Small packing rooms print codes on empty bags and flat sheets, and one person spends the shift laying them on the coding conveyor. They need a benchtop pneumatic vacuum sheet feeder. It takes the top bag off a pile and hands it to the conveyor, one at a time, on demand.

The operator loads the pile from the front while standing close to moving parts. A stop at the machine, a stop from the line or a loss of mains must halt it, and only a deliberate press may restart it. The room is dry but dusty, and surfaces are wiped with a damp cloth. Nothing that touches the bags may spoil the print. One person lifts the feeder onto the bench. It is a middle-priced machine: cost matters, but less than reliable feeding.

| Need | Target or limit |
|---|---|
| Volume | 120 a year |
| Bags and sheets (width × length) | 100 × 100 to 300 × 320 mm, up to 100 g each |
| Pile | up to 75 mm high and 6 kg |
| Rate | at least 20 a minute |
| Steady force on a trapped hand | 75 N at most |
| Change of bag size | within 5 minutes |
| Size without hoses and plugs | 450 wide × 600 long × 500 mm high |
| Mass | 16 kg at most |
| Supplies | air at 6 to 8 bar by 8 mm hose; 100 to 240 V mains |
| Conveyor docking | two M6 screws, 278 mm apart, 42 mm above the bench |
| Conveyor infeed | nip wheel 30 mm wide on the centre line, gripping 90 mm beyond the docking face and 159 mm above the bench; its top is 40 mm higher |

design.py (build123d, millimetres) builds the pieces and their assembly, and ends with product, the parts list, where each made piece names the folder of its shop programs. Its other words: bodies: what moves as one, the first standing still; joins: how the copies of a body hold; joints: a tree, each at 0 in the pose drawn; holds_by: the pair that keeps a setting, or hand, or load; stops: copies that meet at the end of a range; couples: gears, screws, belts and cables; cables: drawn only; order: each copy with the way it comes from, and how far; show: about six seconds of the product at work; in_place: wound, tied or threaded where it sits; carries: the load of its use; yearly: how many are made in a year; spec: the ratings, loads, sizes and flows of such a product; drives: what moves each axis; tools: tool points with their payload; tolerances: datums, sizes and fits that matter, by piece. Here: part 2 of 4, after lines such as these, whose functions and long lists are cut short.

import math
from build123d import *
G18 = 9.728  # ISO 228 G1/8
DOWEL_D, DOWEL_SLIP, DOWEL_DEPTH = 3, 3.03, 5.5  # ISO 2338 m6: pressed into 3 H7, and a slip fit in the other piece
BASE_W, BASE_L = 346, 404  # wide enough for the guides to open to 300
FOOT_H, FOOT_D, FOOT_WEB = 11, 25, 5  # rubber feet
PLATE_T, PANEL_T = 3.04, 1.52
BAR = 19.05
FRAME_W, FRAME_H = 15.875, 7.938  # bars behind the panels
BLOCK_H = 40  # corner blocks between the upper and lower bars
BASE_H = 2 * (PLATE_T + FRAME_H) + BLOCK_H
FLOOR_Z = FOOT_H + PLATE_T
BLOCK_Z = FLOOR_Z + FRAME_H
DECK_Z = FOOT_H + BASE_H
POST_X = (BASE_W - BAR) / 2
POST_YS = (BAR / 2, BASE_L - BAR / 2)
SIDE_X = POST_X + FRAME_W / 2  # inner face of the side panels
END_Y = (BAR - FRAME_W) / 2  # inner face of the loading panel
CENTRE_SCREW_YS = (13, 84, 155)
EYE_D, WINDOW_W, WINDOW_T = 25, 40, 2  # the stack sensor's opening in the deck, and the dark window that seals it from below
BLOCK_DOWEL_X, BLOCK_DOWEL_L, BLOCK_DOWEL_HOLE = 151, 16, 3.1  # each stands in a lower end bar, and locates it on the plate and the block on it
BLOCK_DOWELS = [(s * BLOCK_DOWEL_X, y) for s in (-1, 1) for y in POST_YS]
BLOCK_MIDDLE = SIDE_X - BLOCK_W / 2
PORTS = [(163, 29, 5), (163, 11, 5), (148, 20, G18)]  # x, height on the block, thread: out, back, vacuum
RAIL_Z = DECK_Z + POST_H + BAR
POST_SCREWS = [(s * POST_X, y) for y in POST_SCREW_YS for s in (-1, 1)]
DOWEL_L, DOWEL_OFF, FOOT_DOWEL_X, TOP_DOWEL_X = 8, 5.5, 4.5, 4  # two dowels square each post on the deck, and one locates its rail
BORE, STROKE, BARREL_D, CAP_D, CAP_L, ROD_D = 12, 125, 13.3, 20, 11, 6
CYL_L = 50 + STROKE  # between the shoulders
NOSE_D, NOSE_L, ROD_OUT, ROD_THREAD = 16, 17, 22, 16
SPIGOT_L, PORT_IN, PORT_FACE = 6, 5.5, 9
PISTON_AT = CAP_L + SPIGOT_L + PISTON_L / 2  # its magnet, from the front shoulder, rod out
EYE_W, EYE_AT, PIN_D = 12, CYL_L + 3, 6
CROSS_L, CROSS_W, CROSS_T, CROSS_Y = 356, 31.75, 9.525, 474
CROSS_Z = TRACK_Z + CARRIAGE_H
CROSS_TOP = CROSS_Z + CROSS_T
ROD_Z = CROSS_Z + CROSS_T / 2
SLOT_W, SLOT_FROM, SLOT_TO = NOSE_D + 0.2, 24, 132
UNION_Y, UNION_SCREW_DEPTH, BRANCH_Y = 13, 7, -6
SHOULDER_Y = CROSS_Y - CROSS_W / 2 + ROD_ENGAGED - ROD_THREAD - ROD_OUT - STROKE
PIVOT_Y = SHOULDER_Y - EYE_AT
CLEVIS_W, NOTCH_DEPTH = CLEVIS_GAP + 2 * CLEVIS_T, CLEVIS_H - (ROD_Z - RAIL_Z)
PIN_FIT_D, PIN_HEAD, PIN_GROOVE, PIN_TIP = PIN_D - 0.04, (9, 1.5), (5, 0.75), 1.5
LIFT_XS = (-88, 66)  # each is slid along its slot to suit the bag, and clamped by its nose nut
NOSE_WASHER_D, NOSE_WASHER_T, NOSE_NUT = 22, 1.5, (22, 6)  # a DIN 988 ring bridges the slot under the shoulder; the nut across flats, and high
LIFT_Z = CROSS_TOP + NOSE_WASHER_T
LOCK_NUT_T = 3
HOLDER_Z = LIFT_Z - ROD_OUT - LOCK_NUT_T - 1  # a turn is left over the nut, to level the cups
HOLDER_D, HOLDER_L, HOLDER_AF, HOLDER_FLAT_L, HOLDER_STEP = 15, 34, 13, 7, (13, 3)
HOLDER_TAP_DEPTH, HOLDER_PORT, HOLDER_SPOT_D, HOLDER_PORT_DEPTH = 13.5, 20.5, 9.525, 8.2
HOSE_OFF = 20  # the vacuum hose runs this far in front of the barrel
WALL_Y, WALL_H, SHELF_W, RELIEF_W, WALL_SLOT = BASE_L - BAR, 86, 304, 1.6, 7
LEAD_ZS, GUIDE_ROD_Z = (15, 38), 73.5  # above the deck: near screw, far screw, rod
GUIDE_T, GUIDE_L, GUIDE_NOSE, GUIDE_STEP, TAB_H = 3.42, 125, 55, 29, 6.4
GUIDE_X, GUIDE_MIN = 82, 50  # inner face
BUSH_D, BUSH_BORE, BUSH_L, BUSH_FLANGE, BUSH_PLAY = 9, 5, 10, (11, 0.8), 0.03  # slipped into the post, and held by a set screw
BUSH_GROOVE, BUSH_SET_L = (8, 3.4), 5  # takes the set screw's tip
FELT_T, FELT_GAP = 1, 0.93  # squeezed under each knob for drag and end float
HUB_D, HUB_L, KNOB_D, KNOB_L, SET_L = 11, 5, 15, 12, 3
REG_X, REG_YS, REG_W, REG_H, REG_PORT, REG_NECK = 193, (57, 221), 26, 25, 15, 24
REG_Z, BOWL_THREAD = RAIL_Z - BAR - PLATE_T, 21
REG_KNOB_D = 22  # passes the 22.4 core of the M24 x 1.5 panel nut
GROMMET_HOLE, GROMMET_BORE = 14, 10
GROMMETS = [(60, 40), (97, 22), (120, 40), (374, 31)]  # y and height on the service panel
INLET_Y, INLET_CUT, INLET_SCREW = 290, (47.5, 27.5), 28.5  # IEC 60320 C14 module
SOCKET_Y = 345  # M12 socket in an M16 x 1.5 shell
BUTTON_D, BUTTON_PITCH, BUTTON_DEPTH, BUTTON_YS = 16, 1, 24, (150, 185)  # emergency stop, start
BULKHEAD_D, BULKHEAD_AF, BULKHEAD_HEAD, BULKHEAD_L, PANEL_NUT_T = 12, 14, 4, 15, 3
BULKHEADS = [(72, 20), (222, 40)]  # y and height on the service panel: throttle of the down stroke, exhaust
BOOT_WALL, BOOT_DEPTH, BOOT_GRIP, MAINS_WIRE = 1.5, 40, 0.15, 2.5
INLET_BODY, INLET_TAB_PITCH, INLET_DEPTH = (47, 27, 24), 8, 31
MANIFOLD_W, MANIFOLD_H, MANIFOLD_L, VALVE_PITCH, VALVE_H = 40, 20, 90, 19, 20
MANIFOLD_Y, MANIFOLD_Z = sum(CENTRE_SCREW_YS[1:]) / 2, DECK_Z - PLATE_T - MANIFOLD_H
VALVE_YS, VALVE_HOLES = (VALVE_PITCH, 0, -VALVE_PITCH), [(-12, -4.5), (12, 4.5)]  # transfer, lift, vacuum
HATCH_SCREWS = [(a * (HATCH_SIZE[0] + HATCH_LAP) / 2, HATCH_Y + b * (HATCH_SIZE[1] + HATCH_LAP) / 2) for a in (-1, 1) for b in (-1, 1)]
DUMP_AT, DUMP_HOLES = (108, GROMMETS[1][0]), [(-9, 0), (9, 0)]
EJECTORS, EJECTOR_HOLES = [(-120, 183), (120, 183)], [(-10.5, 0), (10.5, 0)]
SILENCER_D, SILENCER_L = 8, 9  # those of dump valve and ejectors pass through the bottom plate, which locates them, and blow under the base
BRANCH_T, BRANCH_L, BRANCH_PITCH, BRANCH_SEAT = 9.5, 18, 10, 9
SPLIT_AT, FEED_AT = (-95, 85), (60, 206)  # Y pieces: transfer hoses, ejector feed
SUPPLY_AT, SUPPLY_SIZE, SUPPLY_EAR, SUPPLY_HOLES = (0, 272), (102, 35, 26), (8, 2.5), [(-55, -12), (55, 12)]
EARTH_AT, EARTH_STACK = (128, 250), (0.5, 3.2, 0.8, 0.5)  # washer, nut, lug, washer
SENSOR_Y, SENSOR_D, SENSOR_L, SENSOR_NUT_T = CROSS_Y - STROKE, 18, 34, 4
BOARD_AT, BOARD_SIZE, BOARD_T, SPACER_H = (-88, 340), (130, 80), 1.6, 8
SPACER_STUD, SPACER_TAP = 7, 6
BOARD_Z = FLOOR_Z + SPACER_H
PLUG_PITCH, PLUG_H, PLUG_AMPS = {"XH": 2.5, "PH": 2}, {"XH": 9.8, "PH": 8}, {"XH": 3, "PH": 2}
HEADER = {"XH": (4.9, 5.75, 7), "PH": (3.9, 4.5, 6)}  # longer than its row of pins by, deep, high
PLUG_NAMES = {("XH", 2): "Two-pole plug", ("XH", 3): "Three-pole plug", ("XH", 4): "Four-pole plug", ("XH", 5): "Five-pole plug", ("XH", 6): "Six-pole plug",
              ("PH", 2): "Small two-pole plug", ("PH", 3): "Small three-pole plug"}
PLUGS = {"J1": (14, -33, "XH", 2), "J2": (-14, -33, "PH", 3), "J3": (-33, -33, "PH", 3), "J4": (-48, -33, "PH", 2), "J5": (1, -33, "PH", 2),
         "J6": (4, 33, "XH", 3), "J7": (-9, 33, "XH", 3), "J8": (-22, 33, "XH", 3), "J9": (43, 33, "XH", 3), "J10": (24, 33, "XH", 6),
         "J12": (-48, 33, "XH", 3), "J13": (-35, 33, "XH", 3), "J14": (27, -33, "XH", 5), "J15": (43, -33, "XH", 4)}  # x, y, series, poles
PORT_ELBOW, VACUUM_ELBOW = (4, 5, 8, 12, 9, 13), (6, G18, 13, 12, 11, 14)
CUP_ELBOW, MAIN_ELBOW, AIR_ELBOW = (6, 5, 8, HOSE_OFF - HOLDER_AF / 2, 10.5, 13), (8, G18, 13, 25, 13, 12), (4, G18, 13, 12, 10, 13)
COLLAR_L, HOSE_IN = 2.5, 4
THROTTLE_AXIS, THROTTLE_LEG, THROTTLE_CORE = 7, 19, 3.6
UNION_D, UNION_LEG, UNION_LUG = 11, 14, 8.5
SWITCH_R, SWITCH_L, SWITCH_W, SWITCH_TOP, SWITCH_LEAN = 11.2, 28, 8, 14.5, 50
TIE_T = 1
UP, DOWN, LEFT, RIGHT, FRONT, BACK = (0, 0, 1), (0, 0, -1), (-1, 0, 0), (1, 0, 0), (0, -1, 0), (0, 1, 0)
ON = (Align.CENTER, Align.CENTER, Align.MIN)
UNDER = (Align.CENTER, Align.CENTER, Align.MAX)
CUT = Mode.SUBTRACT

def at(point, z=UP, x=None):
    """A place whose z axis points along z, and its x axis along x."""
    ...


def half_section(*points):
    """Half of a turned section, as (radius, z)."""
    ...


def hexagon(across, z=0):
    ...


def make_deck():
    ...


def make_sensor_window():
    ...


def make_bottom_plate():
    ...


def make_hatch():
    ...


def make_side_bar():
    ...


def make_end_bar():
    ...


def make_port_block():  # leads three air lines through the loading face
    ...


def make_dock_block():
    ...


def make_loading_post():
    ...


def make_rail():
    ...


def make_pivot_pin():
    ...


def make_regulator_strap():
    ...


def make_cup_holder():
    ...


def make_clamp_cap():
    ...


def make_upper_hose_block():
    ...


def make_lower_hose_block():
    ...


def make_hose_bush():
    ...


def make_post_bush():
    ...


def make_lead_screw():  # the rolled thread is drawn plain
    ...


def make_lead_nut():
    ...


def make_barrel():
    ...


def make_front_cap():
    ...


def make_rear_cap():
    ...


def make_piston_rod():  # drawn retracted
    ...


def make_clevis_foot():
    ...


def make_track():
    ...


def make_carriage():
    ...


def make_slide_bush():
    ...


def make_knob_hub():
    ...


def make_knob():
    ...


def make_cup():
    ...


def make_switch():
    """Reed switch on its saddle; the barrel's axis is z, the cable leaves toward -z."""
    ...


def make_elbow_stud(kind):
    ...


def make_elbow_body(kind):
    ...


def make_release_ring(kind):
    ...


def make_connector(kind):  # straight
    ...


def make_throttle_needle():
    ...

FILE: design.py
def make_throttle_body():
    with BuildPart() as body:
        with Locations((0, 0, THROTTLE_AXIS)):
            Cylinder(4.7, 10)
        with Locations(at((0, 0, THROTTLE_AXIS), RIGHT)):
            Cylinder(THROTTLE_CORE, THROTTLE_LEG - 1, align=ON)
            with Locations((0, 0, 7)):
                Cylinder(4.9, THROTTLE_LEG - 10, align=ON)
            with Locations((0, 0, THROTTLE_LEG)):
                Cylinder(4.6, 1.6, align=UNDER)
                Hole(2, 10)
                Hole(0.9, THROTTLE_LEG)
        Hole(2.8)
    return body.part


def make_throttle_sleeve():  # the bright ring behind the release ring
    with BuildPart() as sleeve:
        with BuildSketch(Plane.YZ.offset(THROTTLE_LEG - 3)), Locations((0, THROTTLE_AXIS)):
            Circle(4.8)
            Circle(THROTTLE_CORE, mode=CUT)
        extrude(amount=1)
    return sleeve.part


def bulkhead_body(hose):
    """Passes through the service panel, with a push-in mouth inside."""
    with BuildPart() as body:
        extrude(hexagon(BULKHEAD_AF), BULKHEAD_HEAD)
        Cylinder(BULKHEAD_D / 2, BULKHEAD_L - COLLAR_L, align=UNDER)
        Cylinder(hose / 2 + 2, BULKHEAD_L, align=UNDER)
        Hole(hose / 2 - 0.7)
        with Locations(at((0, 0, -BULKHEAD_L), DOWN)):
            Hole(hose / 2, 10)
    return body.part


def make_throttle_port():
    with BuildPart() as port:
        add(bulkhead_body(4))
        with Locations((0, 0, BULKHEAD_HEAD)):
            Hole(5 / 2, 5)
    return port.part


def make_exhaust_silencer():
    with BuildPart() as silencer:
        add(bulkhead_body(6))
        revolve(half_section((0, BULKHEAD_HEAD), (5.5, BULKHEAD_HEAD), (4.5, BULKHEAD_HEAD + 12), (0, BULKHEAD_HEAD + 12)), Axis.Z)
    return silencer.part


def make_branch():
    """Y piece for 4 mm hose: one mouth toward +y, two toward -y."""
    r, half = BRANCH_T / 2, BRANCH_PITCH / 2
    mouths = [at((0, BRANCH_L, r), BACK)] + [at((s * half, -BRANCH_L, r), FRONT) for s in (-1, 1)]
    with BuildPart() as branch:
        with BuildSketch():
            Polygon((-half, -10), (half, -10), (half + 2, 0), (2, 6), (-2, 6), (-half - 2, 0), align=None)
        extrude(amount=BRANCH_T)
        with Locations(mouths):
            Cylinder(r - 0.1, 1.5, align=UNDER)
            Cylinder(r - 1.2, BRANCH_L, align=UNDER)
            with Locations((0, 0, -3)):
                Cylinder(r - 0.1, 11, align=UNDER)
            Hole(2, 9)
            Hole(1.2, BRANCH_L - 0.5)
        with Locations(at((0, 0, r), RIGHT)):
            Cylinder(1.3, BRANCH_PITCH + 1, mode=CUT)
        with Locations((0, BRANCH_Y, BRANCH_T)):
            CounterBoreHole(3.2 / 2, 3, BRANCH_T - BRANCH_SEAT, BRANCH_T)
    return branch.part


def make_union():
    """Union elbow for 6 mm hose, with mouths toward +x and +y and a screw lug between them."""
    r = UNION_D / 2
    with BuildPart() as union:
        with Locations((UNION_LUG - 3, UNION_LUG - 3, r / 2)):
            Box(13, 13, r * 1.4)
        with Locations((UNION_LUG, UNION_LUG)):
            Cylinder(3.2, UNION_D, align=ON)
        with Locations(at((UNION_LEG, 0, r), RIGHT), at((0, UNION_LEG, r), BACK)):
            Cylinder(r - 1, UNION_LEG + 3, align=UNDER)
            Cylinder(r - 0.1, UNION_LEG - 5, align=UNDER)
            Hole(3, 9)
            Hole(2, UNION_LEG + 1)
        Box(4 * UNION_LEG, 4 * UNION_LEG, r, align=UNDER, mode=CUT)
        with Locations((UNION_LUG, UNION_LUG)):
            Hole(3.2 / 2)
    return union.part


def make_regulator_body():
    with BuildPart() as body:
        Box(REG_W, REG_W, REG_H, align=UNDER)
        chamfer(body.edges().filter_by(Axis.Z), 2.5)
        Cylinder(REG_NECK / 2, 11, align=ON)
        Cylinder(8, 28, align=ON)
        with Locations([at((0, s * REG_W / 2, -REG_PORT), (0, s, 0)) for s in (-1, 1)]):
            Hole(G18 / 2, 7)
        with Locations((0, 0, -REG_H)):
            Hole(BOWL_THREAD / 2, 4)
        with Locations((0, 0, -REG_H), (0, -7.5, -REG_H)):  # air goes down round the element and up through it
            Hole(1.5, REG_H - REG_PORT + 1)
        with Locations(at((0, 0, -REG_PORT), BACK)):
            Cylinder(1.8, REG_W / 2, align=ON, mode=CUT)
        with Locations(at((-REG_W / 2, 0, -REG_PORT), LEFT)):  # gauge port, plugged
            Hole(2.5, 1.5)
    return body.part


def make_regulator_knob():
    with BuildPart() as knob:
        revolve(half_section((7.97, 12), (REG_KNOB_D / 2 - 0.6, 12), (REG_KNOB_D / 2, 32), (REG_KNOB_D / 2 - 1.2, 33.5), (0, 33.5), (0, 28), (7.97, 28)), Axis.Z)
        with Locations((0, 0, 12)), PolarLocations(REG_KNOB_D / 2 + 0.2, 12):
            Cylinder(1.3, 15, align=ON, mode=CUT)
    return knob.part


def make_regulator_nut():
    with BuildPart() as nut:
        Cylinder(14.5, 5, align=ON)
        Hole(REG_NECK / 2)
        with PolarLocations(15, 8):
            Hole(1.5)
    return nut.part


def make_bowl():
    with BuildPart() as bowl:
        revolve(half_section((9.2, 4 - REG_H), (BOWL_THREAD / 2, 4 - REG_H), (BOWL_THREAD / 2, -REG_H),
                             (11, -REG_H), (10.2, -REG_H - 35), (8.5, -REG_H - 39), (5.5, -REG_H - 41), (5.5, -REG_H - 45), (3, -REG_H - 45), (3, -REG_H - 40), (7.5, -REG_H - 37.5), (8.8, -REG_H - 34.5)), Axis.Z)
    return bowl.part


def make_filter_element():
    with BuildPart() as element:
        revolve(half_section((1, 9 - REG_H), (1.5, 9 - REG_H), (1.5, 4 - REG_H), (5, 4 - REG_H), (6.2, -REG_H), (6.2, -REG_H - 14), (3.5, -REG_H - 14), (3.5, -REG_H - 17), (6.2, -REG_H - 17), (6.2, -REG_H - 22),
                             (0, -REG_H - 22), (0, -REG_H - 16), (1, -REG_H - 16)), Axis.Z)
    return element.part


def make_drain():
    top = -REG_H - 45
    with BuildPart() as drain:
        revolve(half_section((0, top + 7), (3, top + 7), (3, top), (6.6, top), (6.6, top - 6), (3.4, top - 8), (2.8, top - 15), (1.2, top - 15), (1.2, top - 3), (0, top - 3)), Axis.Z)
        with Locations((0, 0, top)), PolarLocations(7, 8):
            Cylinder(1.1, 9, align=UNDER, mode=CUT)
    return drain.part


# The front zone ("main") feeds the vacuum valve, the pilots and "air out"; the rear zone ("air in") feeds the two axis valves.
MANIFOLD_MOUTHS = {"main": (at((0, -MANIFOLD_L / 2, 10), FRONT), 8), "air out": (at((MANIFOLD_W / 2, -29, 10), RIGHT), 4), "suck": (at((MANIFOLD_W / 2, VALVE_YS[2], 10), RIGHT), 4),
                   "down": (at((MANIFOLD_W / 2, VALVE_YS[1] - 5, 10), RIGHT), 4), "up": (at((MANIFOLD_W / 2, VALVE_YS[1] + 5, 10), RIGHT), 4),
                   "out": (at((-MANIFOLD_W / 2, VALVE_YS[0] - 5, 10), LEFT), 4), "back": (at((-MANIFOLD_W / 2, VALVE_YS[0] + 5, 10), LEFT), 4),
                   "air in": (at((10, MANIFOLD_L / 2, 10), BACK), 4), "exhaust": (at((-10, MANIFOLD_L / 2, 10), BACK), 6)}
MANIFOLD_SCREWS = [(0, y - MANIFOLD_Y) for y in CENTRE_SCREW_YS[1:]]
VALVE_SCREWS = [(x, y + v) for v in VALVE_YS for x, y in VALVE_HOLES]


def make_manifold():  # with push-in cartridges
    with BuildPart() as manifold:
        Box(MANIFOLD_W, MANIFOLD_L, MANIFOLD_H, align=ON)
        for place, d in MANIFOLD_MOUTHS.values():
            with Locations(place):
                Cylinder(d / 2 + 2, COLLAR_L, align=ON)
                Hole(d / 2, 5)
        with Locations([(x, y, MANIFOLD_H) for x, y in MANIFOLD_SCREWS]):
            Hole(3 / 2, 6)
        with Locations(VALVE_SCREWS):
            Hole(3 / 2, 6)
    return manifold.part


def make_valve():
    with BuildPart() as valve:
        Box(44, 15, VALVE_H, align=UNDER)
        chamfer(valve.edges().filter_by(Axis.Z), 1)
        with Locations(VALVE_HOLES):
            Hole(3.2 / 2)
    return valve.part


def make_coil():  # on the valve's -x end; that of an axis valve holds both its solenoids
    with BuildPart() as coil:
        with Locations((-34, 0, -1)):
            Box(24, 15, VALVE_H - 2, align=UNDER)
        fillet(coil.edges().filter_by(Axis.X), 2)
        with Locations((-49, 0, -VALVE_H / 2)):
            Box(6, 8, 7)
    return coil.part


DUMP_PORT_Z = FOOT_H + GROMMETS[1][1] - FLOOR_Z


def make_dump_valve():
    with BuildPart() as valve:
        Box(30, 20, 28, align=ON)
        with Locations((0, 18, 14)):
            Box(16, 16, 18)
        Cylinder(SILENCER_D / 2, SILENCER_L, align=UNDER)
        with Locations([at((s * 19, 0, DUMP_PORT_Z), (s, 0, 0)) for s in (-1, 1)]):
            Cylinder(6.5, 5, align=UNDER)
            Hole(4, 9)
        with Locations(DUMP_HOLES):
            Hole(4 / 2, 7)
    return valve.part


def make_ejector():  # air in at +y, vacuum at -y, silencer below, vacuum switch on top
    with BuildPart() as ejector:
        Box(14, 44, 14, align=ON)
        fillet(ejector.edges().filter_by(Axis.Y), 2)
        with BuildSketch():
            SlotOverall(29, 8)
        extrude(amount=3)
        with Locations((0, -6, 14)):
            Box(10, 28, 9, align=ON)
        Cylinder(SILENCER_D / 2, SILENCER_L, align=UNDER)
        with Locations(at((0, 22, 7), BACK)):
            Hole(2, 10)
            Hole(0.5, 44)
        with Locations(at((0, -22, 7), FRONT)):
            Hole(3, 10)
        with Locations(at((0, 0, -SILENCER_L), DOWN)):
            Hole(1.5, SILENCER_L + 7)
        with Locations(EJECTOR_HOLES):
            Hole(3.2 / 2)
    return ejector.part


# ======== Bought: electrics and small parts

def make_power_supply():  # potted, with its leads moulded in: mains at +x, 24 V at -x
    length, width, height = SUPPLY_SIZE
    with BuildPart() as supply:
        Box(length, width, height, align=ON)
        fillet(supply.edges().filter_by(Axis.X).group_by(Axis.Z)[-1], 2)
        Box(length + 2 * SUPPLY_EAR[0], width, SUPPLY_EAR[1], align=ON)
        with Locations(SUPPLY_HOLES):
            Hole(3.5 / 2)
    return supply.part


def make_mains_inlet():
    with BuildPart() as inlet:
        Box(2 * INLET_SCREW + 10, 31, 2.5, align=ON)
        fillet(inlet.edges().filter_by(Axis.Z), 4)
        Box(*INLET_BODY, align=UNDER)
        with Locations((-11, 0, 2.5)):
            Box(17, 24, 17, align=UNDER, mode=CUT)
        with Locations((-13, -7, -15), (-13, 7, -15), (-9, 0, -15)):
            Box(4, 2, 14, align=ON)
        with Locations((4, 0, 2.5), (16, 0, 2.5)):  # fuse drawer and rocker
            Box(9, 20, 2, align=ON)
        with Locations((0, 0, -INLET_BODY[2])), GridLocations(INLET_TAB_PITCH, 1, 3, 1):
            Box(0.8, 4.8, INLET_DEPTH - INLET_BODY[2], align=UNDER)
        with GridLocations(2 * INLET_SCREW, 1, 2, 1):
            Hole(3.2 / 2)
    return inlet.part


def make_inlet_boot():  # stretched over the inlet's back, tabs and receptacles
    room = [side - 2 * BOOT_GRIP for side in INLET_BODY[:2]]
    with BuildPart() as boot:
        with BuildSketch(Plane.XY.offset(-BOOT_DEPTH)):
            RectangleRounded(*(side + 2 * BOOT_WALL for side in room), BOOT_WALL)
        extrude(amount=BOOT_DEPTH - 2)
        Box(*room, BOOT_DEPTH - BOOT_WALL, align=UNDER, mode=CUT)
        with GridLocations(INLET_TAB_PITCH, 1, 3, 1):
            Hole(MAINS_WIRE / 2)
    return boot.part


def button_body(*head):
    """A 16 mm panel button; head: half its section above the panel."""
    with BuildPart() as button:
        revolve(half_section((0, -BUTTON_DEPTH), (7, -BUTTON_DEPTH), (7, -11), (BUTTON_D / 2, -11), (BUTTON_D / 2, 0), *head), Axis.Z)
    return button.part


def make_stop_button():
    return button_body((10.5, 0), (10.5, 6), (8, 6), (8, 10), (15, 11), (15, 16), (12, 19.5), (0, 20.5))


def make_start_button():
    return button_body((9, 0), (9, 2), (8, 3), (6, 3), (6, 4.5), (0, 4.5))


def make_line_socket():
    with BuildPart() as socket:
        extrude(hexagon(19), 3)
        Cylinder(7.5, 11, align=ON)
        Cylinder(NOSE_D / 2, 12, align=UNDER)
        with Locations((0, 0, 11)):
            Cylinder(6, 7, align=UNDER, mode=CUT)
            Cylinder(4, 7, align=UNDER)
            with PolarLocations(2.75, 8):
                Hole(0.45, 5)
    return socket.part


def make_stack_sensor():
    with BuildPart() as sensor:
        Cylinder(SENSOR_D / 2, SENSOR_L, align=UNDER)
        Hole(7, 0.5)
    return sensor.part


def make_plug(series, poles):  # header with its plug
    ends, depth, height = HEADER[series]
    length, wall = PLUG_PITCH[series] * (poles - 1) + ends, 0.8
    with BuildPart() as plug:
        Box(length, depth, height, align=ON)
        Box(length - 2 * wall, depth - 2 * wall, PLUG_H[series], align=ON)
    return plug.part


def make_spacer():
    with BuildPart() as spacer:
        extrude(hexagon(5.5), SPACER_H)
        Cylinder(3 / 2, SPACER_STUD, align=UNDER)
        with Locations((0, 0, SPACER_H)):
            Hole(3 / 2, SPACER_TAP)
    return spacer.part


def make_lug():
    with BuildPart() as lug:
        Cylinder(4, 0.8, align=ON)
        with Locations((7, 0)):
            Box(10, 4, 0.8, align=ON)
        with Locations((11, 0)):
            Box(6, 4, 3, align=ON)
        Hole(4.3 / 2)
    return lug.part


def make_grommet():
    r = GROMMET_HOLE / 2
    with BuildPart() as grommet:
        revolve(half_section((GROMMET_BORE / 2, -2), (r + 1, -2), (r + 2, 0), (r, 0), (r, PANEL_T), (r + 2, PANEL_T), (r + 1, PANEL_T + 2), (GROMMET_BORE / 2, PANEL_T + 2)), Axis.Z)
    return grommet.part


def make_foot():
    with BuildPart() as foot:
        revolve(half_section((1.7, 0), (FOOT_D / 2, 0), (FOOT_D / 2 - 2, -FOOT_H), (5, -FOOT_H), (5, -FOOT_WEB), (1.7, -FOOT_WEB)), Axis.Z)
    return foot.part


def make_cable_clip():
    with BuildPart() as clip:
        Box(8, 13, 9, align=ON)
        fillet(clip.edges().filter_by(Axis.X).group_by(Axis.Z)[-1], 4)
        with Locations(at((0, 0, 4.5), RIGHT)):
            Hole(3.2)
    return clip.part


def taut(rounds, grow):
    """The outline of a band drawn taut round circles (x, y, r) that follow each other counter-clockwise."""
    spans = []
    for (x0, y0, r0), (x1, y1, r1) in zip(rounds, rounds[1:] + rounds[:1]):
        spans.append(math.atan2(y1 - y0, x1 - x0) - math.acos((r0 - r1) / math.hypot(x1 - x0, y1 - y0)))
    rim = lambda c, a: (c[0] + (c[2] + grow) * math.cos(a), c[1] + (c[2] + grow) * math.sin(a))
    with BuildSketch() as outline:
        with BuildLine():
            for k, c in enumerate(rounds):
                turn = (spans[k] - spans[k - 1]) % math.tau
                if c[2] + grow:
                    ThreePointArc(rim(c, spans[k - 1]), rim(c, spans[k] - turn / 2), rim(c, spans[k]))
                Line(rim(c, spans[k]), rim(rounds[(k + 1) % len(rounds)], spans[k]))
        make_face()
    return outline.sketch


def make_tie(rounds, head, width=3.5):
    """A cable tie round a bar or barrel and its hoses; head: which round its head sits on, and at what angle."""
    x, y, r = rounds[head[0]]
    with BuildPart() as tie:
        extrude(taut(rounds, TIE_T), width / 2, both=True)
        with Locations((x, y)), PolarLocations(r + 2.4, 1, head[1]):
            Box(4.2, 5, width + 1.5)
        extrude(taut(rounds, 0), width, both=True, mode=CUT)
    return tie.part


def make_screw(kind, size, length):
    """A standard screw: "cap" ISO 4762, "button" ISO 7380, "sunk" ISO 10642, "set" ISO 4026."""
    r, tip = size / 2, 0.12 * size
    head = {"cap": [(r, 0), (0.75 * size + 0.5, 0), (0.75 * size + 0.5, 0.9 * size), (0.75 * size + 0.2, size)],
            "button": [(r, 0), (0.95 * size, 0), (0.95 * size, 0.08 * size), (0.86 * size, 0.22 * size), (0.66 * size, 0.42 * size), (0.39 * size, 0.55 * size)],
            "sunk": [(r, -0.62 * size), (1.12 * size, 0)], "set": [(r, 0)]}[kind]
    top = head[-1][1]
    with BuildPart() as screw:
        revolve(half_section((0, -length), (r - tip, -length), (r, tip - length), *head, (0, top)), Axis.Z)
        extrude(hexagon({"cap": 0.8, "set": 0.5}.get(kind, 0.63) * size, top), -0.45 * size, mode=CUT)
    return screw.part


def make_nut(size, across, height):
    with BuildPart() as nut:
        extrude(hexagon(across), height)
        edge = 0.06 * across
        revolve(half_section((size / 2, 0), (across / 2, 0), (0.6 * across, edge), (0.6 * across, height - edge), (across / 2, height), (size / 2, height)), Axis.Z, mode=Mode.INTERSECT)
    return nut.part


def make_felt_washer():  # drawn free
    with BuildPart() as washer:
        Cylinder(HUB_D / 2, FELT_T, align=ON)
        Hole(BUSH_BORE / 2)
    return washer.part


def make_nose_washer():
    with BuildPart() as washer:
        Cylinder(NOSE_WASHER_D / 2, NOSE_WASHER_T, align=ON)
        Hole(NOSE_D / 2 + 0.05)
    return washer.part


def make_toothed_washer():
    with BuildPart() as washer:
        Cylinder(4, EARTH_STACK[0], align=ON)
        Hole(4.3 / 2)
        with PolarLocations(4, 8):
            Hole(0.7)
    return washer.part


def make_e_clip():
    with BuildPart() as clip:
        Cylinder(5.5, 0.7, align=ON)
        Hole(PIN_GROOVE[0] / 2)
        with Locations((4, 0)):
            Box(8, 4.1, 2, mode=CUT)
    return clip.part


def make_dowel(length):
    with BuildPart() as dowel:
        Cylinder(DOWEL_D / 2, length, align=ON)
        chamfer(dowel.edges().filter_by(GeomType.CIRCLE), 0.3)
    return dowel.part


# ======== Places

SIDES, SIDE_NAMES = (-1, 1), ("near", "far")  # the knobs are on the near side
TRANSFERS = [at((s * POST_X, SHOULDER_Y, ROD_Z), FRONT) for s in SIDES]
LIFTS = [at((x, CROSS_Y, LIFT_Z)) for x in LIFT_XS]
HOLDERS = [at((x, CROSS_Y, HOLDER_Z)) for x in LIFT_XS]
THROTTLE_PORT, EXHAUST = (at((SIDE_X + PANEL_T, y, FOOT_H + z), RIGHT) for y, z in BULKHEADS)
THROTTLES = ([c * at((0, PORT_FACE, z), BACK, UP) for c in TRANSFERS for z in (PORT_IN, CYL_L - PORT_IN)]
             + [c * at((0, PORT_FACE, CYL_L - PORT_IN), BACK, DOWN) for c in LIFTS] + [THROTTLE_PORT * at((0, 0, BULKHEAD_HEAD), UP, LEFT)])
lean = lambda degrees: (math.sin(math.radians(degrees)), 0, math.cos(math.radians(degrees)))
PORT_ELBOWS = ([at((s * x, END_Y, BLOCK_Z + z), FRONT, lean(s * tilt)) for s in SIDES for (x, z, _), tilt in zip(PORTS, (-4, 39))]
               + [c * at((0, PORT_FACE, PORT_IN), BACK, (-s, 0, 0)) for s, c in zip(SIDES, LIFTS)])
VACUUM_ELBOWS = [at((s * PORTS[2][0], END_Y, BLOCK_Z + PORTS[2][1]), FRONT, lean(s * 12)) for s in SIDES]
PORT_CONNECTORS = [at((s * x, END_Y + FRAME_W, BLOCK_Z + z), BACK) for s in SIDES for x, z, _ in PORTS[:2]]
VACUUM_CONNECTORS = [at((s * PORTS[2][0], END_Y + FRAME_W, BLOCK_Z + PORTS[2][1]), BACK) for s in SIDES]
CUP_ELBOWS = [h * at((0, -HOLDER_AF / 2, -HOLDER_PORT), FRONT, UP) for h in HOLDERS]
REGULATORS = [at((REG_X, y, REG_Z)) for y in REG_YS]
FILTERS = [REGULATORS[0], REGULATORS[1] * Rot(0, 0, 180)]  # the inlet is at -y of the body, and the second is fed from +y
MAIN_ELBOWS = [REGULATORS[0] * at((0, REG_W / 2, -REG_PORT), BACK, DOWN)]
MAIN_INLET = REGULATORS[0] * at((0, -REG_W / 2, -REG_PORT), FRONT)  # shop air, 6 to 8 bar
AIR_ELBOWS = [REGULATORS[1] * at((0, REG_W / 2, -REG_PORT), BACK, lean(-105))]
AIR_OUTLET = REGULATORS[1] * at((0, -REG_W / 2, -REG_PORT), FRONT)
BRANCHES = ([at((0, CROSS_Y, CROSS_TOP + k * BRANCH_T)) for k in range(2)] + [at((*SPLIT_AT, FLOOR_Z + k * BRANCH_T)) for k in range(2)]
            + [at((*FEED_AT, FLOOR_Z), UP, LEFT)])
UNION = at((-CROSS_L / 2, CROSS_Y + UNION_Y + UNION_LUG, ROD_Z - UNION_LUG), LEFT, FRONT)
SWITCHES = [at((POST_X, SHOULDER_Y - PISTON_AT, ROD_Z), BACK, lean(SWITCH_LEAN)), at((POST_X, SHOULDER_Y - PISTON_AT - STROKE, ROD_Z), FRONT, lean(SWITCH_LEAN)),
            LIFTS[1] * at((0, 0, PISTON_AT + STROKE), UP, LEFT)]
MANIFOLD = at((0, MANIFOLD_Y, MANIFOLD_Z))
VALVES = [MANIFOLD * Pos(0, y) for y in VALVE_YS]
GUIDES = [at((x, WALL_Y, DECK_Z), RIGHT) for x in (-GUIDE_X - GUIDE_T, GUIDE_X)]
NUTS = [at((s * GUIDE_X, POST_YS[1], DECK_Z + z), (s, 0, 0), UP) for s, z in zip(SIDES, LEAD_ZS)]
SLIDERS = [at((s * GUIDE_X, POST_YS[1], DECK_Z + GUIDE_ROD_Z), (s, 0, 0), UP) for s in SIDES]
LEAD_SCREWS = [at((BUSH_L + 0.03 - BASE_W / 2, POST_YS[1], DECK_Z + z), RIGHT, UP) for z in LEAD_ZS]
KNOBS = [at((-BASE_W / 2 - BUSH_FLANGE[1] - FELT_GAP, POST_YS[1], DECK_Z + z), LEFT, UP) for z in LEAD_ZS]
BUSHES = [at((s * BASE_W / 2, POST_YS[1], DECK_Z + z), (s, 0, 0)) for s in SIDES for z in LEAD_ZS]
PINS = [at((s * POST_X + CLEVIS_W / 2, PIVOT_Y, ROD_Z), LEFT, DOWN) for s in SIDES]
INLET = at((SIDE_X + PANEL_T, INLET_Y, FOOT_H + BASE_H / 2), RIGHT)
SOCKET = at((SIDE_X + PANEL_T, SOCKET_Y, FOOT_H + BASE_H / 2), RIGHT)
BUTTONS = [at((SIDE_X + PANEL_T, y, FOOT_H + BASE_H / 2), RIGHT) for y in BUTTON_YS]
WINDOW_Z = DECK_Z - PLATE_T - WINDOW_T
SENSOR_Z = WINDOW_Z - 0.3
PLUG_AT = {name: (BOARD_AT[0] + x, BOARD_AT[1] + y, BOARD_Z + BOARD_T) for name, (x, y, *_) in PLUGS.items()}
PLUG_PLACES = {kind: [Location(PLUG_AT[name]) for name in PLUGS if PLUGS[name][2:] == kind] for kind in PLUG_NAMES}
EARTH_ZS = [FLOOR_Z + sum(EARTH_STACK[:k]) for k in range(len(EARTH_STACK) + 1)]
LUG = at((*EARTH_AT, EARTH_ZS[2]), UP, BACK)
CLIP = at((BASE_W / 2, POST_YS[1], DECK_Z + 5), RIGHT, UP)

# ---- Cable ties: the rounds that each is drawn about, from the middle of its bar or barrel, or of the crossbar's underside
H = BAR / 2
CORNERS = [(H, H, 0), (-H, H, 0), (-H, -H, 0), (H, -H, 0)]
BARREL = (0, 0, BARREL_D / 2)
CROSS_HOSE = (12.2, CROSS_T + 4.6, 4)  # the vacuum hose on the crossbar
CROSS_LINES = [(17.4, CROSS_T + 2.2, 2.2), (17.4, CROSS_T + 6.4, 2.2), (20.5, CROSS_T + 4.3, 1.7)]  # beside it on the far side: the two lift hoses and the lift's switch cable
BUNDLE_LINES = [(-2.1, 0, 2.2), (2.1, 0, 2.2), (5.8, 0, 1.7)]  # the same three, where they leave the crossbar

TIES = {
    "Near post top tie": ([CORNERS[0], CORNERS[1], (-H - 3.4, 2, 3.8), (-H - 2.4, -8.6, 2.8), CORNERS[3]], (2, 160), 4.5),
    "Near post foot tie": ([CORNERS[0], CORNERS[1], CORNERS[2], (-6.6, -H - 2.8, 2.8), (4, -H - 4, 4), CORNERS[3]], (4, -50), 4.5),
    "Far post top tie": ([CORNERS[0], CORNERS[1], CORNERS[2], (-6, -H - 3.2, 3), (7, -H - 3.2, 3), (H + 3.4, -5, 3.7), (H + 2.4, 4, 2.6)], (5, -30), 4.5),
    "Far post foot tie": ([CORNERS[0], CORNERS[1], CORNERS[2], (-6, -H - 2.6, 2.6), (H + 3, -H - 2.6, 3.8), (H + 2.4, 4, 2.6)], (4, -40), 4.5),
    "Near rail tie": ([CORNERS[0], (-H - 2.3, H - 0.5, 2.8), (-H - 3.3, -0.7, 3.6), CORNERS[2], CORNERS[3]], (2, 200), 2.5),
    "Near hose tie": ([CORNERS[0], CORNERS[1], (-H - 3.3, 2.5, 3.6), CORNERS[2], CORNERS[3]], (2, 190), 2.5),
    "Far rail end tie": ([(7, H + 3.6, 3), (-6, H + 3.6, 3), CORNERS[1], CORNERS[2], CORNERS[3], (H + 2.4, -5.5, 3), (H + 3.4, 4, 4.2)], (5, -20), 3.5),
    "Far rail tie": ([CORNERS[1], CORNERS[2], CORNERS[3], (H + 2.6, -6, 3.2), (H + 3.4, 6, 3.8)], (3, -20), 3.5),
    "Transfer barrel tie": ([BARREL, (-9.3, 0, 2.7)], (1, 120), 2.5),
    "Lift barrel tie": ([BARREL, (15.8, 0, 3.6)], (1, 0), 2.5),
    "Switch band": ([BARREL, (SWITCH_TOP, -SWITCH_W / 2, 0), (SWITCH_TOP, SWITCH_W / 2, 0)], (2, 80), 6),
    "Eye tie": ([(EYE_W / 2, 2.7, 0), (EYE_W / 2, 7, 0), (-11.5, 10, 3.5), (-10, 5.2, 2.5)], (2, 150), 2.5),
    "Boot tie": ([(a * (INLET_BODY[0] / 2 - BOOT_GRIP), b * (INLET_BODY[1] / 2 - BOOT_GRIP), BOOT_WALL) for a, b in ((1, 1), (-1, 1), (-1, -1), (1, -1))], (0, 0), 3.5),
    "Bundle tie": ([*BUNDLE_LINES, BUNDLE_LINES[1]], (1, -90), 2.5),
    "Crossbar tie": ([(CROSS_W / 2, 0, 0), CROSS_HOSE, (SLOT_W / 2, CROSS_T, 0), (SLOT_W / 2, 0, 0)], (1, 70), 2.5),
    "Far crossbar tie": ([(CROSS_W / 2, 0, 0), CROSS_LINES[2], CROSS_LINES[1], CROSS_HOSE, (SLOT_W / 2, CROSS_T, 0), (SLOT_W / 2, 0, 0)], (3, 80), 2.5),
}
TIE_ZS = {"near top": DECK_Z + 120, "near foot": DECK_Z + 22, "far top": DECK_Z + 124, "far foot": DECK_Z + 38}
TIE_YS = {"near": 49, "near hose": 139, "far end": 22, "far": (137, 312), "barrel": 150}
LIFT_TIE_ZS, CROSS_TIE_X = (35, 128), 122  # these only guide the vacuum hose: a lift that is slid inward draws up to 40 through them from its loop
LIFT_INNER = SLOT_FROM + NOSE_D / 2  # the nose meets the slot's end
LIFT_OUTER = CROSS_TIE_X - TIES["Crossbar tie"][2] / 2 - math.sqrt((NOSE_WASHER_D / 2) ** 2 - (SLOT_W / 2 - TIE_T) ** 2)  # the washer meets the tie
BUNDLE = at((BASE_W / 2 + 11, CROSS_Y - 9, CROSS_TOP + 3.5), (1, -1, -0.15), (1, 1, 0))  # the two lift hoses and the switch cable are tied together where they leave the crossbar
HOSE_BEHIND = (1.5, 16)  # where the vacuum hose climbs behind a barrel: outboard, toward the conveyor


# ======== Hoses and wires

def mouth(place, point, way, lead):
    """Two points of a hose that leaves a fitting: one inside its mouth, one where it may start to bend."""
    point, way = Vector(point), Vector(way)
    return [tuple((place * Pos(point + way * k)).position) for k in (-HOSE_IN, lead)]


def from_elbow(place, kind, lead):
    return mouth(place, (kind[5] + COLLAR_L, 0, kind[3]), RIGHT, lead)


def from_connector(place, kind, lead):
    return mouth(place, (0, 0, kind[5] - 2), UP, lead)


def from_throttle(k, lead):
    return mouth(THROTTLES[k], (THROTTLE_LEG, 0, THROTTLE_AXIS), RIGHT, lead)


def from_branch(k, side, lead):
    """side 0: the single mouth; -1 and 1: the pair."""
    return mouth(BRANCHES[k], (side * BRANCH_PITCH / 2, -BRANCH_L if side else BRANCH_L, BRANCH_T / 2), FRONT if side else BACK, lead)


def from_manifold(name, lead):
    return mouth(MANIFOLD * MANIFOLD_MOUTHS[name][0], (0, 0, COLLAR_L), UP, lead)


def from_face(place, point, way, lead):
    """The same for a wire that starts on a face."""
    return mouth(place, Vector(point) + Vector(way) * HOSE_IN, way, lead - HOSE_IN)


def to_plug(name, lead):
    return from_face(Pos(PLUG_AT[name]), (0, 0, PLUG_H[PLUGS[name][2]]), UP, lead)[::-1]


def laid(d, finish, *route):
    """A hose or wire through corner points, each rounded as widely as its legs, or its fourth number, allow. A name gives the body of the points after it."""
    body, corners = "frame", []
    for item in route:
        if isinstance(item, str):
            body = item
        else:
            corners.append((body, Vector(item[:3]), item[3] if len(item) > 3 else 400))
    legs = [b[1] - a[1] for a, b in zip(corners, corners[1:])]
    tans = [0, *(math.tan(math.radians(a.get_angle(b)) / 2) for a, b in zip(legs, legs[1:])), 0]
    points = [(*corners[0][:2], legs[0])]
    for k in range(1, len(legs)):
        body, corner, most = corners[k]
        a, b = legs[k - 1].normalized(), legs[k].normalized()
        if tans[k] < 0.002:
            points.append((body, corner, a))
            continue
        r = min(most, *(0.999 * legs[j].length / (tans[j] + tans[j + 1]) for j in (k - 1, k)))
        start, inward, turn = corner - a * r * tans[k], (b - a * a.dot(b)).normalized(), 2 * math.atan(tans[k])
        steps = 1 + int(turn / 0.9)
        for t in (turn * j / steps for j in range(steps + 1)):
            points.append((body, start + a * r * math.sin(t) + inward * r * (1 - math.cos(t)), a * math.cos(t) + inward * math.sin(t)))
    points.append((*corners[-1][:2], legs[-1]))
    kept = [p for p, q in zip(points, points[1:]) if (p[1] - q[1]).length > 1.5 or p is points[0]] + points[-1:]
    if (kept[0][1] - kept[1][1]).length < 1.5:
        del kept[1]
    return {"d": d, "finish": finish, "through": [[body, [round(v, 2) for v in p], [round(v, 3) for v in way.normalized()]] for body, p, way in kept]}


BLACK, MILKY, GREY = "black plastic", "#e9e9e4 plastic", "grey plastic"
E, D, R, C, Y = BASE_W / 2, DECK_Z, RAIL_Z, CROSS_TOP, CROSS_Y  # outer face of posts and rails, deck, rail top, crossbar top and middle
FLOOR, HIGH = FLOOR_Z + 5, MANIFOLD_Z + 10  # levels of the runs inside the base


def through_grommet(k, dy, dz, outside, inside):
    y, z = GROMMETS[k][0] + dy, FOOT_H + GROMMETS[k][1] + dz
    return [(E + outside, y, z, outside - 3), (E - inside, y, z)]


def lift_hose(k, reach, top, swing):
    """From a cup up through the blocks, over the loop that gives its travel, and down behind the barrel."""
    s, x = SIDES[k], LIFT_XS[k]
    behind = (x + s * HOSE_BEHIND[0], Y + HOSE_BEHIND[1])
    return [f"{SIDE_NAMES[k]} cup", *from_elbow(CUP_ELBOWS[k], CUP_ELBOW, 10), f"{SIDE_NAMES[k]} cylinder", (x, Y - HOSE_OFF, C + 142, 45), (x + s * swing, Y - reach, C + top - 42), (x + s * (swing + 4), Y - reach + 12, C + top),
            (x + s * 10, Y + 8, C + top), (x + s * 11.5, Y + 10, C + 160), (*behind, C + 134), (*behind, C + 22, 19), "crossbar", (s * (CROSS_TIE_X - 10), Y + 14, C + 5), (s * (CROSS_TIE_X + 12), Y + 12, C + 4.6)]


def off_crossbar(k):
    """A lift hose, or the lift's switch cable, through the far tie on the crossbar, which holds the moving end of its loop, and on through the bundle's tie."""
    y, z, _ = CROSS_LINES[k]
    return [*[(CROSS_TIE_X + along, Y + y, CROSS_Z + z, 30) for along in (-10, 12)], *[(*(BUNDLE * Pos(*BUNDLE_LINES[k][:2], along)).position, 30) for along in (-36, 18)]]


def far_lift_hose(k, x, z):
    """From a Y piece on the crossbar along the far rail and down the loading post; under the last tie it bows out from the panels' edges."""
    return ["crossbar", *from_branch(k, 0, 16), (55, Y + 34, C - 1 + 4 * k), *off_crossbar(k),
            "frame", (E + 22, 350, R + z - 2), (E + 2.3, 330, R + z, 25),
            (E + 2.3, 105, R + z, 60), (E + 2.6, 72, R + 3, 60), (x, 40, R + 2.4), (x, -8, R + 7.5, 13), (x, -2.3, R - 36), (x, -2.3, D + 28), (E + 6.5 + 4 * k, -4, D), (E + 6.5 + 4 * k, 6, D - 20.5)]


def from_bulkhead(place, lead):
    return mouth(place, (0, 0, -BULKHEAD_L), DOWN, lead)


AIR = [
    # Supply air, 5 to 6 bar: first regulator, dump valve, manifold
    laid(8, BLACK, *from_elbow(MAIN_ELBOWS[0], MAIN_ELBOW, 25), (E + 29, GROMMETS[1][0], D + 10), *through_grommet(1, 0, 0, 29, E - DUMP_AT[0] - 15)),
    laid(8, BLACK, (DUMP_AT[0] - 15, DUMP_AT[1], FLOOR_Z + DUMP_PORT_Z), (55, DUMP_AT[1], FLOOR_Z + DUMP_PORT_Z), (55, 42, HIGH - 12), *from_manifold("main", 30)[::-1]),
    # Air for the axes, 2 bar at most: manifold, second regulator, axis valves
    laid(4, BLACK, *from_elbow(AIR_ELBOWS[0], AIR_ELBOW, 16), (E - 12, 215, R - 38), (E - 4, 178, R - 30), (E + 3, 168, R - 20), (E + 2.3, 150, R - 15), (E + 2.3, 13.5, R - 15, 14), (E + 2.3, 13.5, D + 26, 40), (E + 9, 15, D - 24, 14),
         (E + 16, 38, D - 24.6), *through_grommet(0, 0, -2.6, 16, 90), (70, MANIFOLD_Y - 28, HIGH), from_manifold("air out", 0)[0]),
    laid(4, MILKY, *from_connector(AIR_OUTLET, AIR_ELBOW, 26), (REG_X, 130, D + 62), (E + 19, GROMMETS[2][0] - 5, D), *through_grommet(2, 0, 0, 17, 20), (135, 140, HIGH), (110, 190, HIGH), *from_manifold("air in", 24)[::-1]),
    # The valves' exhaust goes out through the service panel
    laid(6, BLACK, *from_manifold("exhaust", BULKHEADS[1][0] - MANIFOLD_Y - MANIFOLD_L / 2 - COLLAR_L), *from_bulkhead(EXHAUST, 70)[::-1]),
    # Suction air, at the supply's pressure: vacuum valve, ejectors
    laid(4, MILKY, *from_manifold("suck", 30), (FEED_AT[0], 150, FLOOR), *from_branch(4, 0, 16)[::-1]),
    *[laid(4, MILKY, *from_branch(4, -s, 16), (x, FEED_AT[1] + BRANCH_L + 16, FLOOR_Z + 7, 15), (x, y + 18, FLOOR_Z + 7)) for s, (x, y) in zip(SIDES, EJECTORS)],
    *[laid(6, BLACK, (x, y - 18, FLOOR_Z + 7), (x, y - 38, FLOOR_Z + 7), (s * PORTS[2][0], 114, BLOCK_Z + PORTS[2][1], 25), from_connector(c, VACUUM_ELBOW, 0)[0])
      for s, (x, y), c in zip(SIDES, EJECTORS, VACUUM_CONNECTORS)],
    # Vacuum to the cups
    laid(6, BLACK, *from_elbow(VACUUM_ELBOWS[0], VACUUM_ELBOW, 10), (13.5 - E, -4, D + 16), (12 - E, -5, D + 36), (-E - 5, -9, D + 76), (-E - 3.6, 10, D + 108), (-E - 3.4, 14, R - 10.2, 26), (-E - 3.3, 90, R - 9), (-E - 3.3, 150, R - 6.6),
         (-E - 3.6, 265, R - 10, 300), "crossbar", *mouth(UNION, (UNION_LEG, 0, UNION_D / 2), RIGHT, 40)[::-1]),
    laid(6, BLACK, *lift_hose(0, 82, 248, 14), (13 - E, Y + 17, C + 19), *mouth(UNION, (0, UNION_LEG, UNION_D / 2), BACK, 17)[::-1]),
    laid(6, BLACK, *lift_hose(1, 94, 238, 0), (E - 9, Y + 14, C + 20), (E + 34, Y + 20, C - 18), "frame", (E + 33, 352, R - 2), (E + 3.4, 332, R - 3.5, 25), (E + 3.6, 300, R - 4), (E + 6, 268, R - 24), (E - 4, 232, R - 36), (E + 2, 186, R - 30), (E + 7, 160, R - 8), (E + 3.4, 135, R - 3.5), (E + 3.4, 115, R - 3.5), (E + 3.4, 75, R + 4), (E + 3.4, 4.5, R - 5, 20),
         (E + 3.4, 4.5, D + 105), (E + 5, -3, D + 70), (E + 3, -3, D + 32), (E - 4, -11, D + 18), *from_elbow(VACUUM_ELBOWS[1], VACUUM_ELBOW, 12)[::-1]),
    # Transfer: valve, Y pieces, port blocks, throttles
    *[laid(4, MILKY, *from_manifold(name, -SPLIT_AT[0] - MANIFOLD_W / 2 - COLLAR_L), *from_branch(k, 0, lead)[::-1]) for name, k, lead in (("back", 2, 40), ("out", 3, 30))],
    *[laid(4, MILKY, *from_branch(3 - k, s, 24 - 4 * k), *[(70, 43 + 4 * k, FLOOR + 9 - 8 * k)] * (s > 0), (s * 125, 43 + 4 * k, BLOCK_Z + PORTS[k][1] - 1),
           *from_connector(PORT_CONNECTORS[s + 1 + k], PORT_ELBOW, 15 + 4 * k)[::-1]) for s in SIDES for k in (0, 1)],
    laid(4, MILKY, *from_elbow(PORT_ELBOWS[0], PORT_ELBOW, 7), (7.4 - E, -2.6, D + 16), (7.2 - E, -2.6, D + 40), (-E - 3, -3, D + 82), (-E - 2.4, 0.8, D + 110), (-E - 2.3, 2, R - 0.5, 30), (-E - 2.3, 58, R - 0.5), *from_throttle(1, 20)[::-1]),
    laid(4, MILKY, *from_elbow(PORT_ELBOWS[1], PORT_ELBOW, 8), (3 - E, -2.8, D + 12), (2.8 - E, -2.8, D + 36), (-E - 3, -2.6, D + 60), (-E - 2.4, 5, D + 110), (-E - 2.3, 7, R - 4.8, 28), (-E - 2.3, 80, R - 3.5), (-E - 6, 118, R + 6),
         (-POST_X - 9.6, 144, ROD_Z - 1), (-POST_X - 9.2, 172, ROD_Z + 2), *from_throttle(0, 25)[::-1]),
    laid(4, MILKY, *from_elbow(PORT_ELBOWS[2], PORT_ELBOW, 8), (E - 15.5, -2.4, D + 28), (E - 15.5, -2.3, R - 36), (E - 15.5, -8, R + 7.5, 13), (E - 15.5, 42, R + 2.4), *from_throttle(3, 20)[::-1]),
    laid(4, MILKY, *from_elbow(PORT_ELBOWS[3], PORT_ELBOW, 9), (E + 1, -13, D + 2), (E - 11.2, -2.4, D + 30), (E - 11.2, -2.3, R - 36), (E - 11.2, -8, R + 7.5, 13), (E - 11.2, 45, R + 2.4), (E + 5, 100, R + 5), (E + 8, 170, R + 6),
         (E + 2, 225, ROD_Z + 8), *from_throttle(2, 26)[::-1]),
    # Lifts: valve, far rail, Y pieces, cylinders. The throttles on the upper ports brake the way up, and that on the service panel the way down
    laid(4, MILKY, *far_lift_hose(1, E - 2.6, -8.6), (E + 20, 35, D - 20.5), *through_grommet(0, 0, 2.2, 20, 20), (128, 60, HIGH + 2), (84, 66, HIGH + 4), (78, MANIFOLD_Y - 5, HIGH), from_manifold("down", 0)[0]),
    laid(4, MILKY, *far_lift_hose(0, E - 6.9, -12.8), *from_throttle(6, 32)[::-1]),
    laid(4, MILKY, *from_bulkhead(THROTTLE_PORT, 23), (100, BULKHEADS[0][0], HIGH - 8), (94, MANIFOLD_Y + 5, HIGH), from_manifold("up", 0)[0]),
    laid(4, MILKY, "near cylinder", *from_throttle(4, 12), (LIFT_XS[0] + 14, Y + 18, C + 116), "crossbar", (LIFT_XS[0] + 40, Y - 6, C + 50), (-22, Y - 44, C + 24), *from_branch(1, -1, 20)[::-1]),
    laid(4, MILKY, "far cylinder", *from_throttle(5, 12), (LIFT_XS[1] - 14, Y + 18, C + 116), (LIFT_XS[1] - 20, Y + 2, C + 88), "crossbar", (LIFT_XS[1] - 14, Y - 66, C + 52), (LIFT_XS[1] - 34, Y - 56, C + 16),
         *from_branch(1, 1, 24)[::-1]),
    laid(4, MILKY, "near cylinder", *from_elbow(PORT_ELBOWS[4], PORT_ELBOW, 13), "crossbar", (-56, Y - 30, C + 4), (-34, Y - 62, C + 2), *from_branch(0, -1, 36)[::-1]),
    laid(4, MILKY, "far cylinder", *from_elbow(PORT_ELBOWS[5], PORT_ELBOW, 15), "crossbar", (38, Y - 50, C + 9), *from_branch(0, 1, 30)[::-1]),
]

SUPPLY_LEAD = lambda end, y, lead: from_face(Pos(*SUPPLY_AT, FLOOR_Z), (end * SUPPLY_SIZE[0] / 2, y, SUPPLY_SIZE[2] / 2), (end, 0, 0), lead)
SWITCH_LEAD = lambda k, lead: from_face(SWITCHES[k], (SWITCH_R, 0, -SWITCH_L / 2 - 6), DOWN, lead)
EJECTOR_LEAD = lambda k, lead: from_face(Pos(*EJECTORS[k], FLOOR_Z), (0, 8, 18.5), BACK, lead)
BUTTON_LEAD = lambda k, lead: from_face(BUTTONS[k], (0, 0, -BUTTON_DEPTH), DOWN, lead)
BIGHT_Y, FRONT_ROW = 350, 15  # the mains wires turn back here; the leads of the board's front row come in so high over their plugs


def mains_wire(k, turn):
    """From a tab (live, neutral, earth) through the boot into a bight, which lets the service panel come 120 off."""
    tab, corner = from_face(INLET, (INLET_TAB_PITCH * k, 0, -INLET_DEPTH), DOWN, turn + HOSE_IN)
    return [tab, (*corner, 8), (corner[0], BIGHT_Y, corner[2]), (corner[0] + 6 * (k > 0), BIGHT_Y, FLOOR + 1)]


def across(name, x, y, z):
    """The rest of a lead that crosses the base at y, from x and z, to a plug of the front row."""
    high = PLUG_AT[name][2] + PLUG_H[PLUGS[name][2]] + FRONT_ROW
    return [(x, y, z, 14), (40, y, high), (PLUG_AT[name][0], y, high, 20), *to_plug(name, FRONT_ROW + HOSE_IN)]


def along_back(name, x, lead):
    """The rest of a lead that runs over the board's back row from x on, so high over its plug."""
    corner, plug = to_plug(name, lead + HOSE_IN)
    return [(x, *corner[1:]), (*corner, 14), plug]


def switch_cable(k, name):
    """From the tie by the ball guide down the far delivery post into the base."""
    dy, dx = ((-1.5, 3.4), (1.5, 3.4), (0, 6))[k]
    y = POST_YS[1] + dy
    return [(E + 14, 362, R - 24 - 3 * k), (E + dx, y, D + 92), (E + dx, y, D - 8), (E + 18, y - 1, D - 31 + 3 * (k - 1)), *through_grommet(3, 0, 3 * (k - 1), 18, 25), *along_back(name, 100, 24 + 3.5 * k)]


WIRES = [
    laid(MAINS_WIRE, "brown plastic", *mains_wire(-1, 30), (112, SUPPLY_AT[1] + 4, FLOOR + 1, 15), *SUPPLY_LEAD(1, 4, 24)[::-1]),
    laid(MAINS_WIRE, "blue plastic", *mains_wire(0, 25), (117, SUPPLY_AT[1] - 4, FLOOR + 1, 15), *SUPPLY_LEAD(1, -4, 24)[::-1]),
    laid(MAINS_WIRE, "green plastic", *mains_wire(1, 20), *from_face(LUG, (14, 0, 1.5), RIGHT, 24)[::-1]),
    *[laid(2, finish, *SUPPLY_LEAD(-1, 2 * s, 27 - s * PLUG_PITCH["XH"] / 2), (PLUG_AT["J1"][0] + s * PLUG_PITCH["XH"] / 2, 286, D - 27), *[(x + s * PLUG_PITCH["XH"] / 2, y, z) for x, y, z in to_plug("J1", 16)])
      for s, finish in zip(SIDES, ("red plastic", BLACK))],
    *[laid(3, BLACK, *from_face(v, (-52, 0, -VALVE_H / 2), LEFT, 16 + 6 * k), (-64 - 6 * k, 185, D - 30), (PLUG_AT[name][0], 250, D - 25), *to_plug(name, FRONT_ROW + HOSE_IN))
      for k, (v, name) in enumerate(zip(VALVES, ("J2", "J3", "J4")))],
    laid(3, BLACK, (DUMP_AT[0], DUMP_AT[1] + 26, FLOOR_Z + 14), *across("J5", DUMP_AT[0], 236, FLOOR_Z + 14)),
    laid(3, GREY, *BUTTON_LEAD(0, 25), *across("J14", 128, 242, FOOT_H + BASE_H / 2)),
    laid(4, GREY, *BUTTON_LEAD(1, 19), *across("J15", 134, 248, FOOT_H + BASE_H / 2)),
    laid(3, GREY, *EJECTOR_LEAD(0, 19), (PLUG_AT["J12"][0], 232, D - 16), *to_plug("J12", 28)),
    laid(3, GREY, *EJECTOR_LEAD(1, 43), (70, 230, D - 16), (PLUG_AT["J13"][0], 230, D - 16, 20), *to_plug("J13", 28)),
    laid(3.5, GREY, (0, SENSOR_Y, SENSOR_Z - SENSOR_L), (0, SENSOR_Y, FLOOR + 2), (0, PLUG_AT["J9"][1], FLOOR + 2), *along_back("J9", 0, 12.5)),
    laid(4.5, GREY, *from_face(SOCKET, (0, 0, -12), DOWN, 22), (124, 350, D - 18), *along_back("J10", 50, 18.5)),
    laid(3, GREY, *SWITCH_LEAD(0, 14), (E + 13, 232, R + 4), (E + 7, 270, R - 5), (E + 2, 300, R - 17), (E + 2, 325, R - 17), *switch_cable(0, "J6")),
    laid(3, GREY, *SWITCH_LEAD(1, 30), (E + 5, 250, R + 5), (E + 4.4, 300, R - 16), (E + 4.4, 325, R - 16), *switch_cable(1, "J7")),
    laid(3, GREY, "far cylinder", *SWITCH_LEAD(2, 20), (LIFT_XS[1] - 14, Y + 12, C + 75), "crossbar", (LIFT_XS[1] - 2, Y + 22, C + 30), (LIFT_XS[1] + 14, Y + 34, C + 7), *off_crossbar(2),
         "frame", (E + 25.5, 348, R - 12.7), (E + 5.1, 328, R - 10.7, 25), (E + 5.1, 293, R - 10.7), (E + 16, 293, R - 36), *switch_cable(2, "J8")),
]


if __name__ == "__main__":
    barrel, front_cap, rear_cap, piston_rod = make_barrel(), make_front_cap(), make_rear_cap(), make_piston_rod()
    side_bar, end_bar, port_block, dock_block, foot = make_side_bar(), make_end_bar(), make_port_block(), make_dock_block(), make_foot()
    loading_post, rail, track, carriage, clevis = make_loading_post(), make_rail(), make_track(), make_carriage(), make_clevis_foot()
    pivot_pin, e_clip, dowel, block_dowel, strap = make_pivot_pin(), make_e_clip(), make_dowel(DOWEL_L), make_dowel(BLOCK_DOWEL_L), make_regulator_strap()
    holder, cup, hose_bush, upper_block, lower_block = make_cup_holder(), make_cup(), make_hose_bush(), make_upper_hose_block(), make_lower_hose_block()
    lead_nut, slide_bush, lead_screw, post_bush = make_lead_nut(), make_slide_bush(), make_lead_screw(), make_post_bush()
    knob, knob_hub, switch, needle, throttle, sleeve = make_knob(), make_knob_hub(), make_switch(), make_throttle_needle(), make_throttle_body(), make_throttle_sleeve()
    branch, valve, coil, ejector, spacer, grommet = make_branch(), make_valve(), make_coil(), make_ejector(), make_spacer(), make_grommet()
    regulator, regulator_knob, regulator_nut = make_regulator_body(), make_regulator_knob(), make_regulator_nut()
    bowl, element, drain = make_bowl(), make_filter_element(), make_drain()
    elbow = {kind: (make_elbow_stud(kind), make_elbow_body(kind), make_release_ring(kind)) for kind in (PORT_ELBOW, VACUUM_ELBOW, CUP_ELBOW, MAIN_ELBOW, AIR_ELBOW)}
    connector = {kind: make_connector(kind) for kind in (PORT_ELBOW, VACUUM_ELBOW, MAIN_ELBOW, AIR_ELBOW)}
    plug = {kind: make_plug(*kind) for kind in PLUG_NAMES}
    tie = {name: make_tie(*form) for name, form in TIES.items()}
    button = {length: make_screw("button", 4, length) for length in (8, 10, 14, 20)}
    cap3 = {length: make_screw("cap", 3, length) for length in (6, 10, 12, 16, 20, 22, 25)}
    button3 = {length: make_screw("button", 3, length) for length in (5, 6, 8, 10)}
    sunk4, sunk5 = ({length: make_screw("sunk", size, length) for length in lengths} for size, lengths in ((4, (10, 16, 25)), (5, (12, 20))))
    sunk3, knob_screw, bush_screw = make_screw("sunk", 3, 8), make_screw("set", 3, SET_L), make_screw("set", 3, BUSH_SET_L)
    cap5, button5 = make_screw("cap", 5, 25), make_screw("button", 5, 10)
    rod_nut, lock_nut, nose_nut, nose_washer = make_nut(6, 10, 5.2), make_nut(6, 10, LOCK_NUT_T), make_nut(NOSE_D, *NOSE_NUT), make_nose_washer()
    inlet_nut, spacer_nut, button_nut, bulkhead_nut = make_nut(3, 5.5, 4), make_nut(3, 5.5, 2.4), make_nut(BUTTON_D, 19, PANEL_NUT_T), make_nut(BULKHEAD_D, BULKHEAD_AF, PANEL_NUT_T)
    sensor_nut, earth_nut, felt_washer = make_nut(SENSOR_D, 24, SENSOR_NUT_T), make_nut(4, 7, 3.2), make_felt_washer()
    clamp_cap, clamp_screw, toothed_washer = make_clamp_cap(), make_screw("cap", 2.5, 16), make_toothed_washer()
    bar_zs, outside = (FLOOR_Z, BLOCK_Z + BLOCK_H), SIDE_X + PANEL_T
    behind_panel = at((0, 0, -PANEL_T), DOWN)
    on_rail = lambda s, y: at((s * POST_X, y, RAIL_Z - H), FRONT)

    assembly = Compound(children=[
        Location((0, 0, FOOT_H)) * make_bottom_plate(),  # Bottom plate-1
        Location((0, 0, DECK_Z - PLATE_T)) * make_deck(),  # Deck-1
        Location((0, SENSOR_Y, WINDOW_Z)) * make_sensor_window(),  # Sensor window-1
        Location((0, 0, FOOT_H - PANEL_T)) * make_hatch(),  # Hatch-1
        *[at((x, y, FOOT_H - PANEL_T), DOWN) * button3[5] for x, y in HATCH_SCREWS],  # Hatch screw
        *[at((s * POST_X, 0, BLOCK_Z), DOWN, LEFT) * side_bar for s in SIDES],  # Side bar
        *[Location((s * POST_X, 0, bar_zs[1])) * side_bar for s in SIDES],  # Side bar
        *[Location((x, y, BLOCK_Z)) * sunk5[12] for x, y in POST_SCREWS],  # Bar screw
        *[at((0, y, z), UP, x) * end_bar for z in bar_zs for y, x in zip(POST_YS, (RIGHT, LEFT))],  # End bar
        *[Location((x, y, BLOCK_Z + DOWEL_DEPTH - BLOCK_DOWEL_L)) * block_dowel for x, y in BLOCK_DOWELS],  # Block dowel
        *[at((s * BLOCK_MIDDLE, POST_YS[0], BLOCK_Z), UP, (s, 0, 0)) * port_block for s in SIDES],  # Port block
        *[at((s * BLOCK_MIDDLE, POST_YS[1], BLOCK_Z), UP, (s, 0, 0)) * dock_block for s in SIDES],  # Dock block
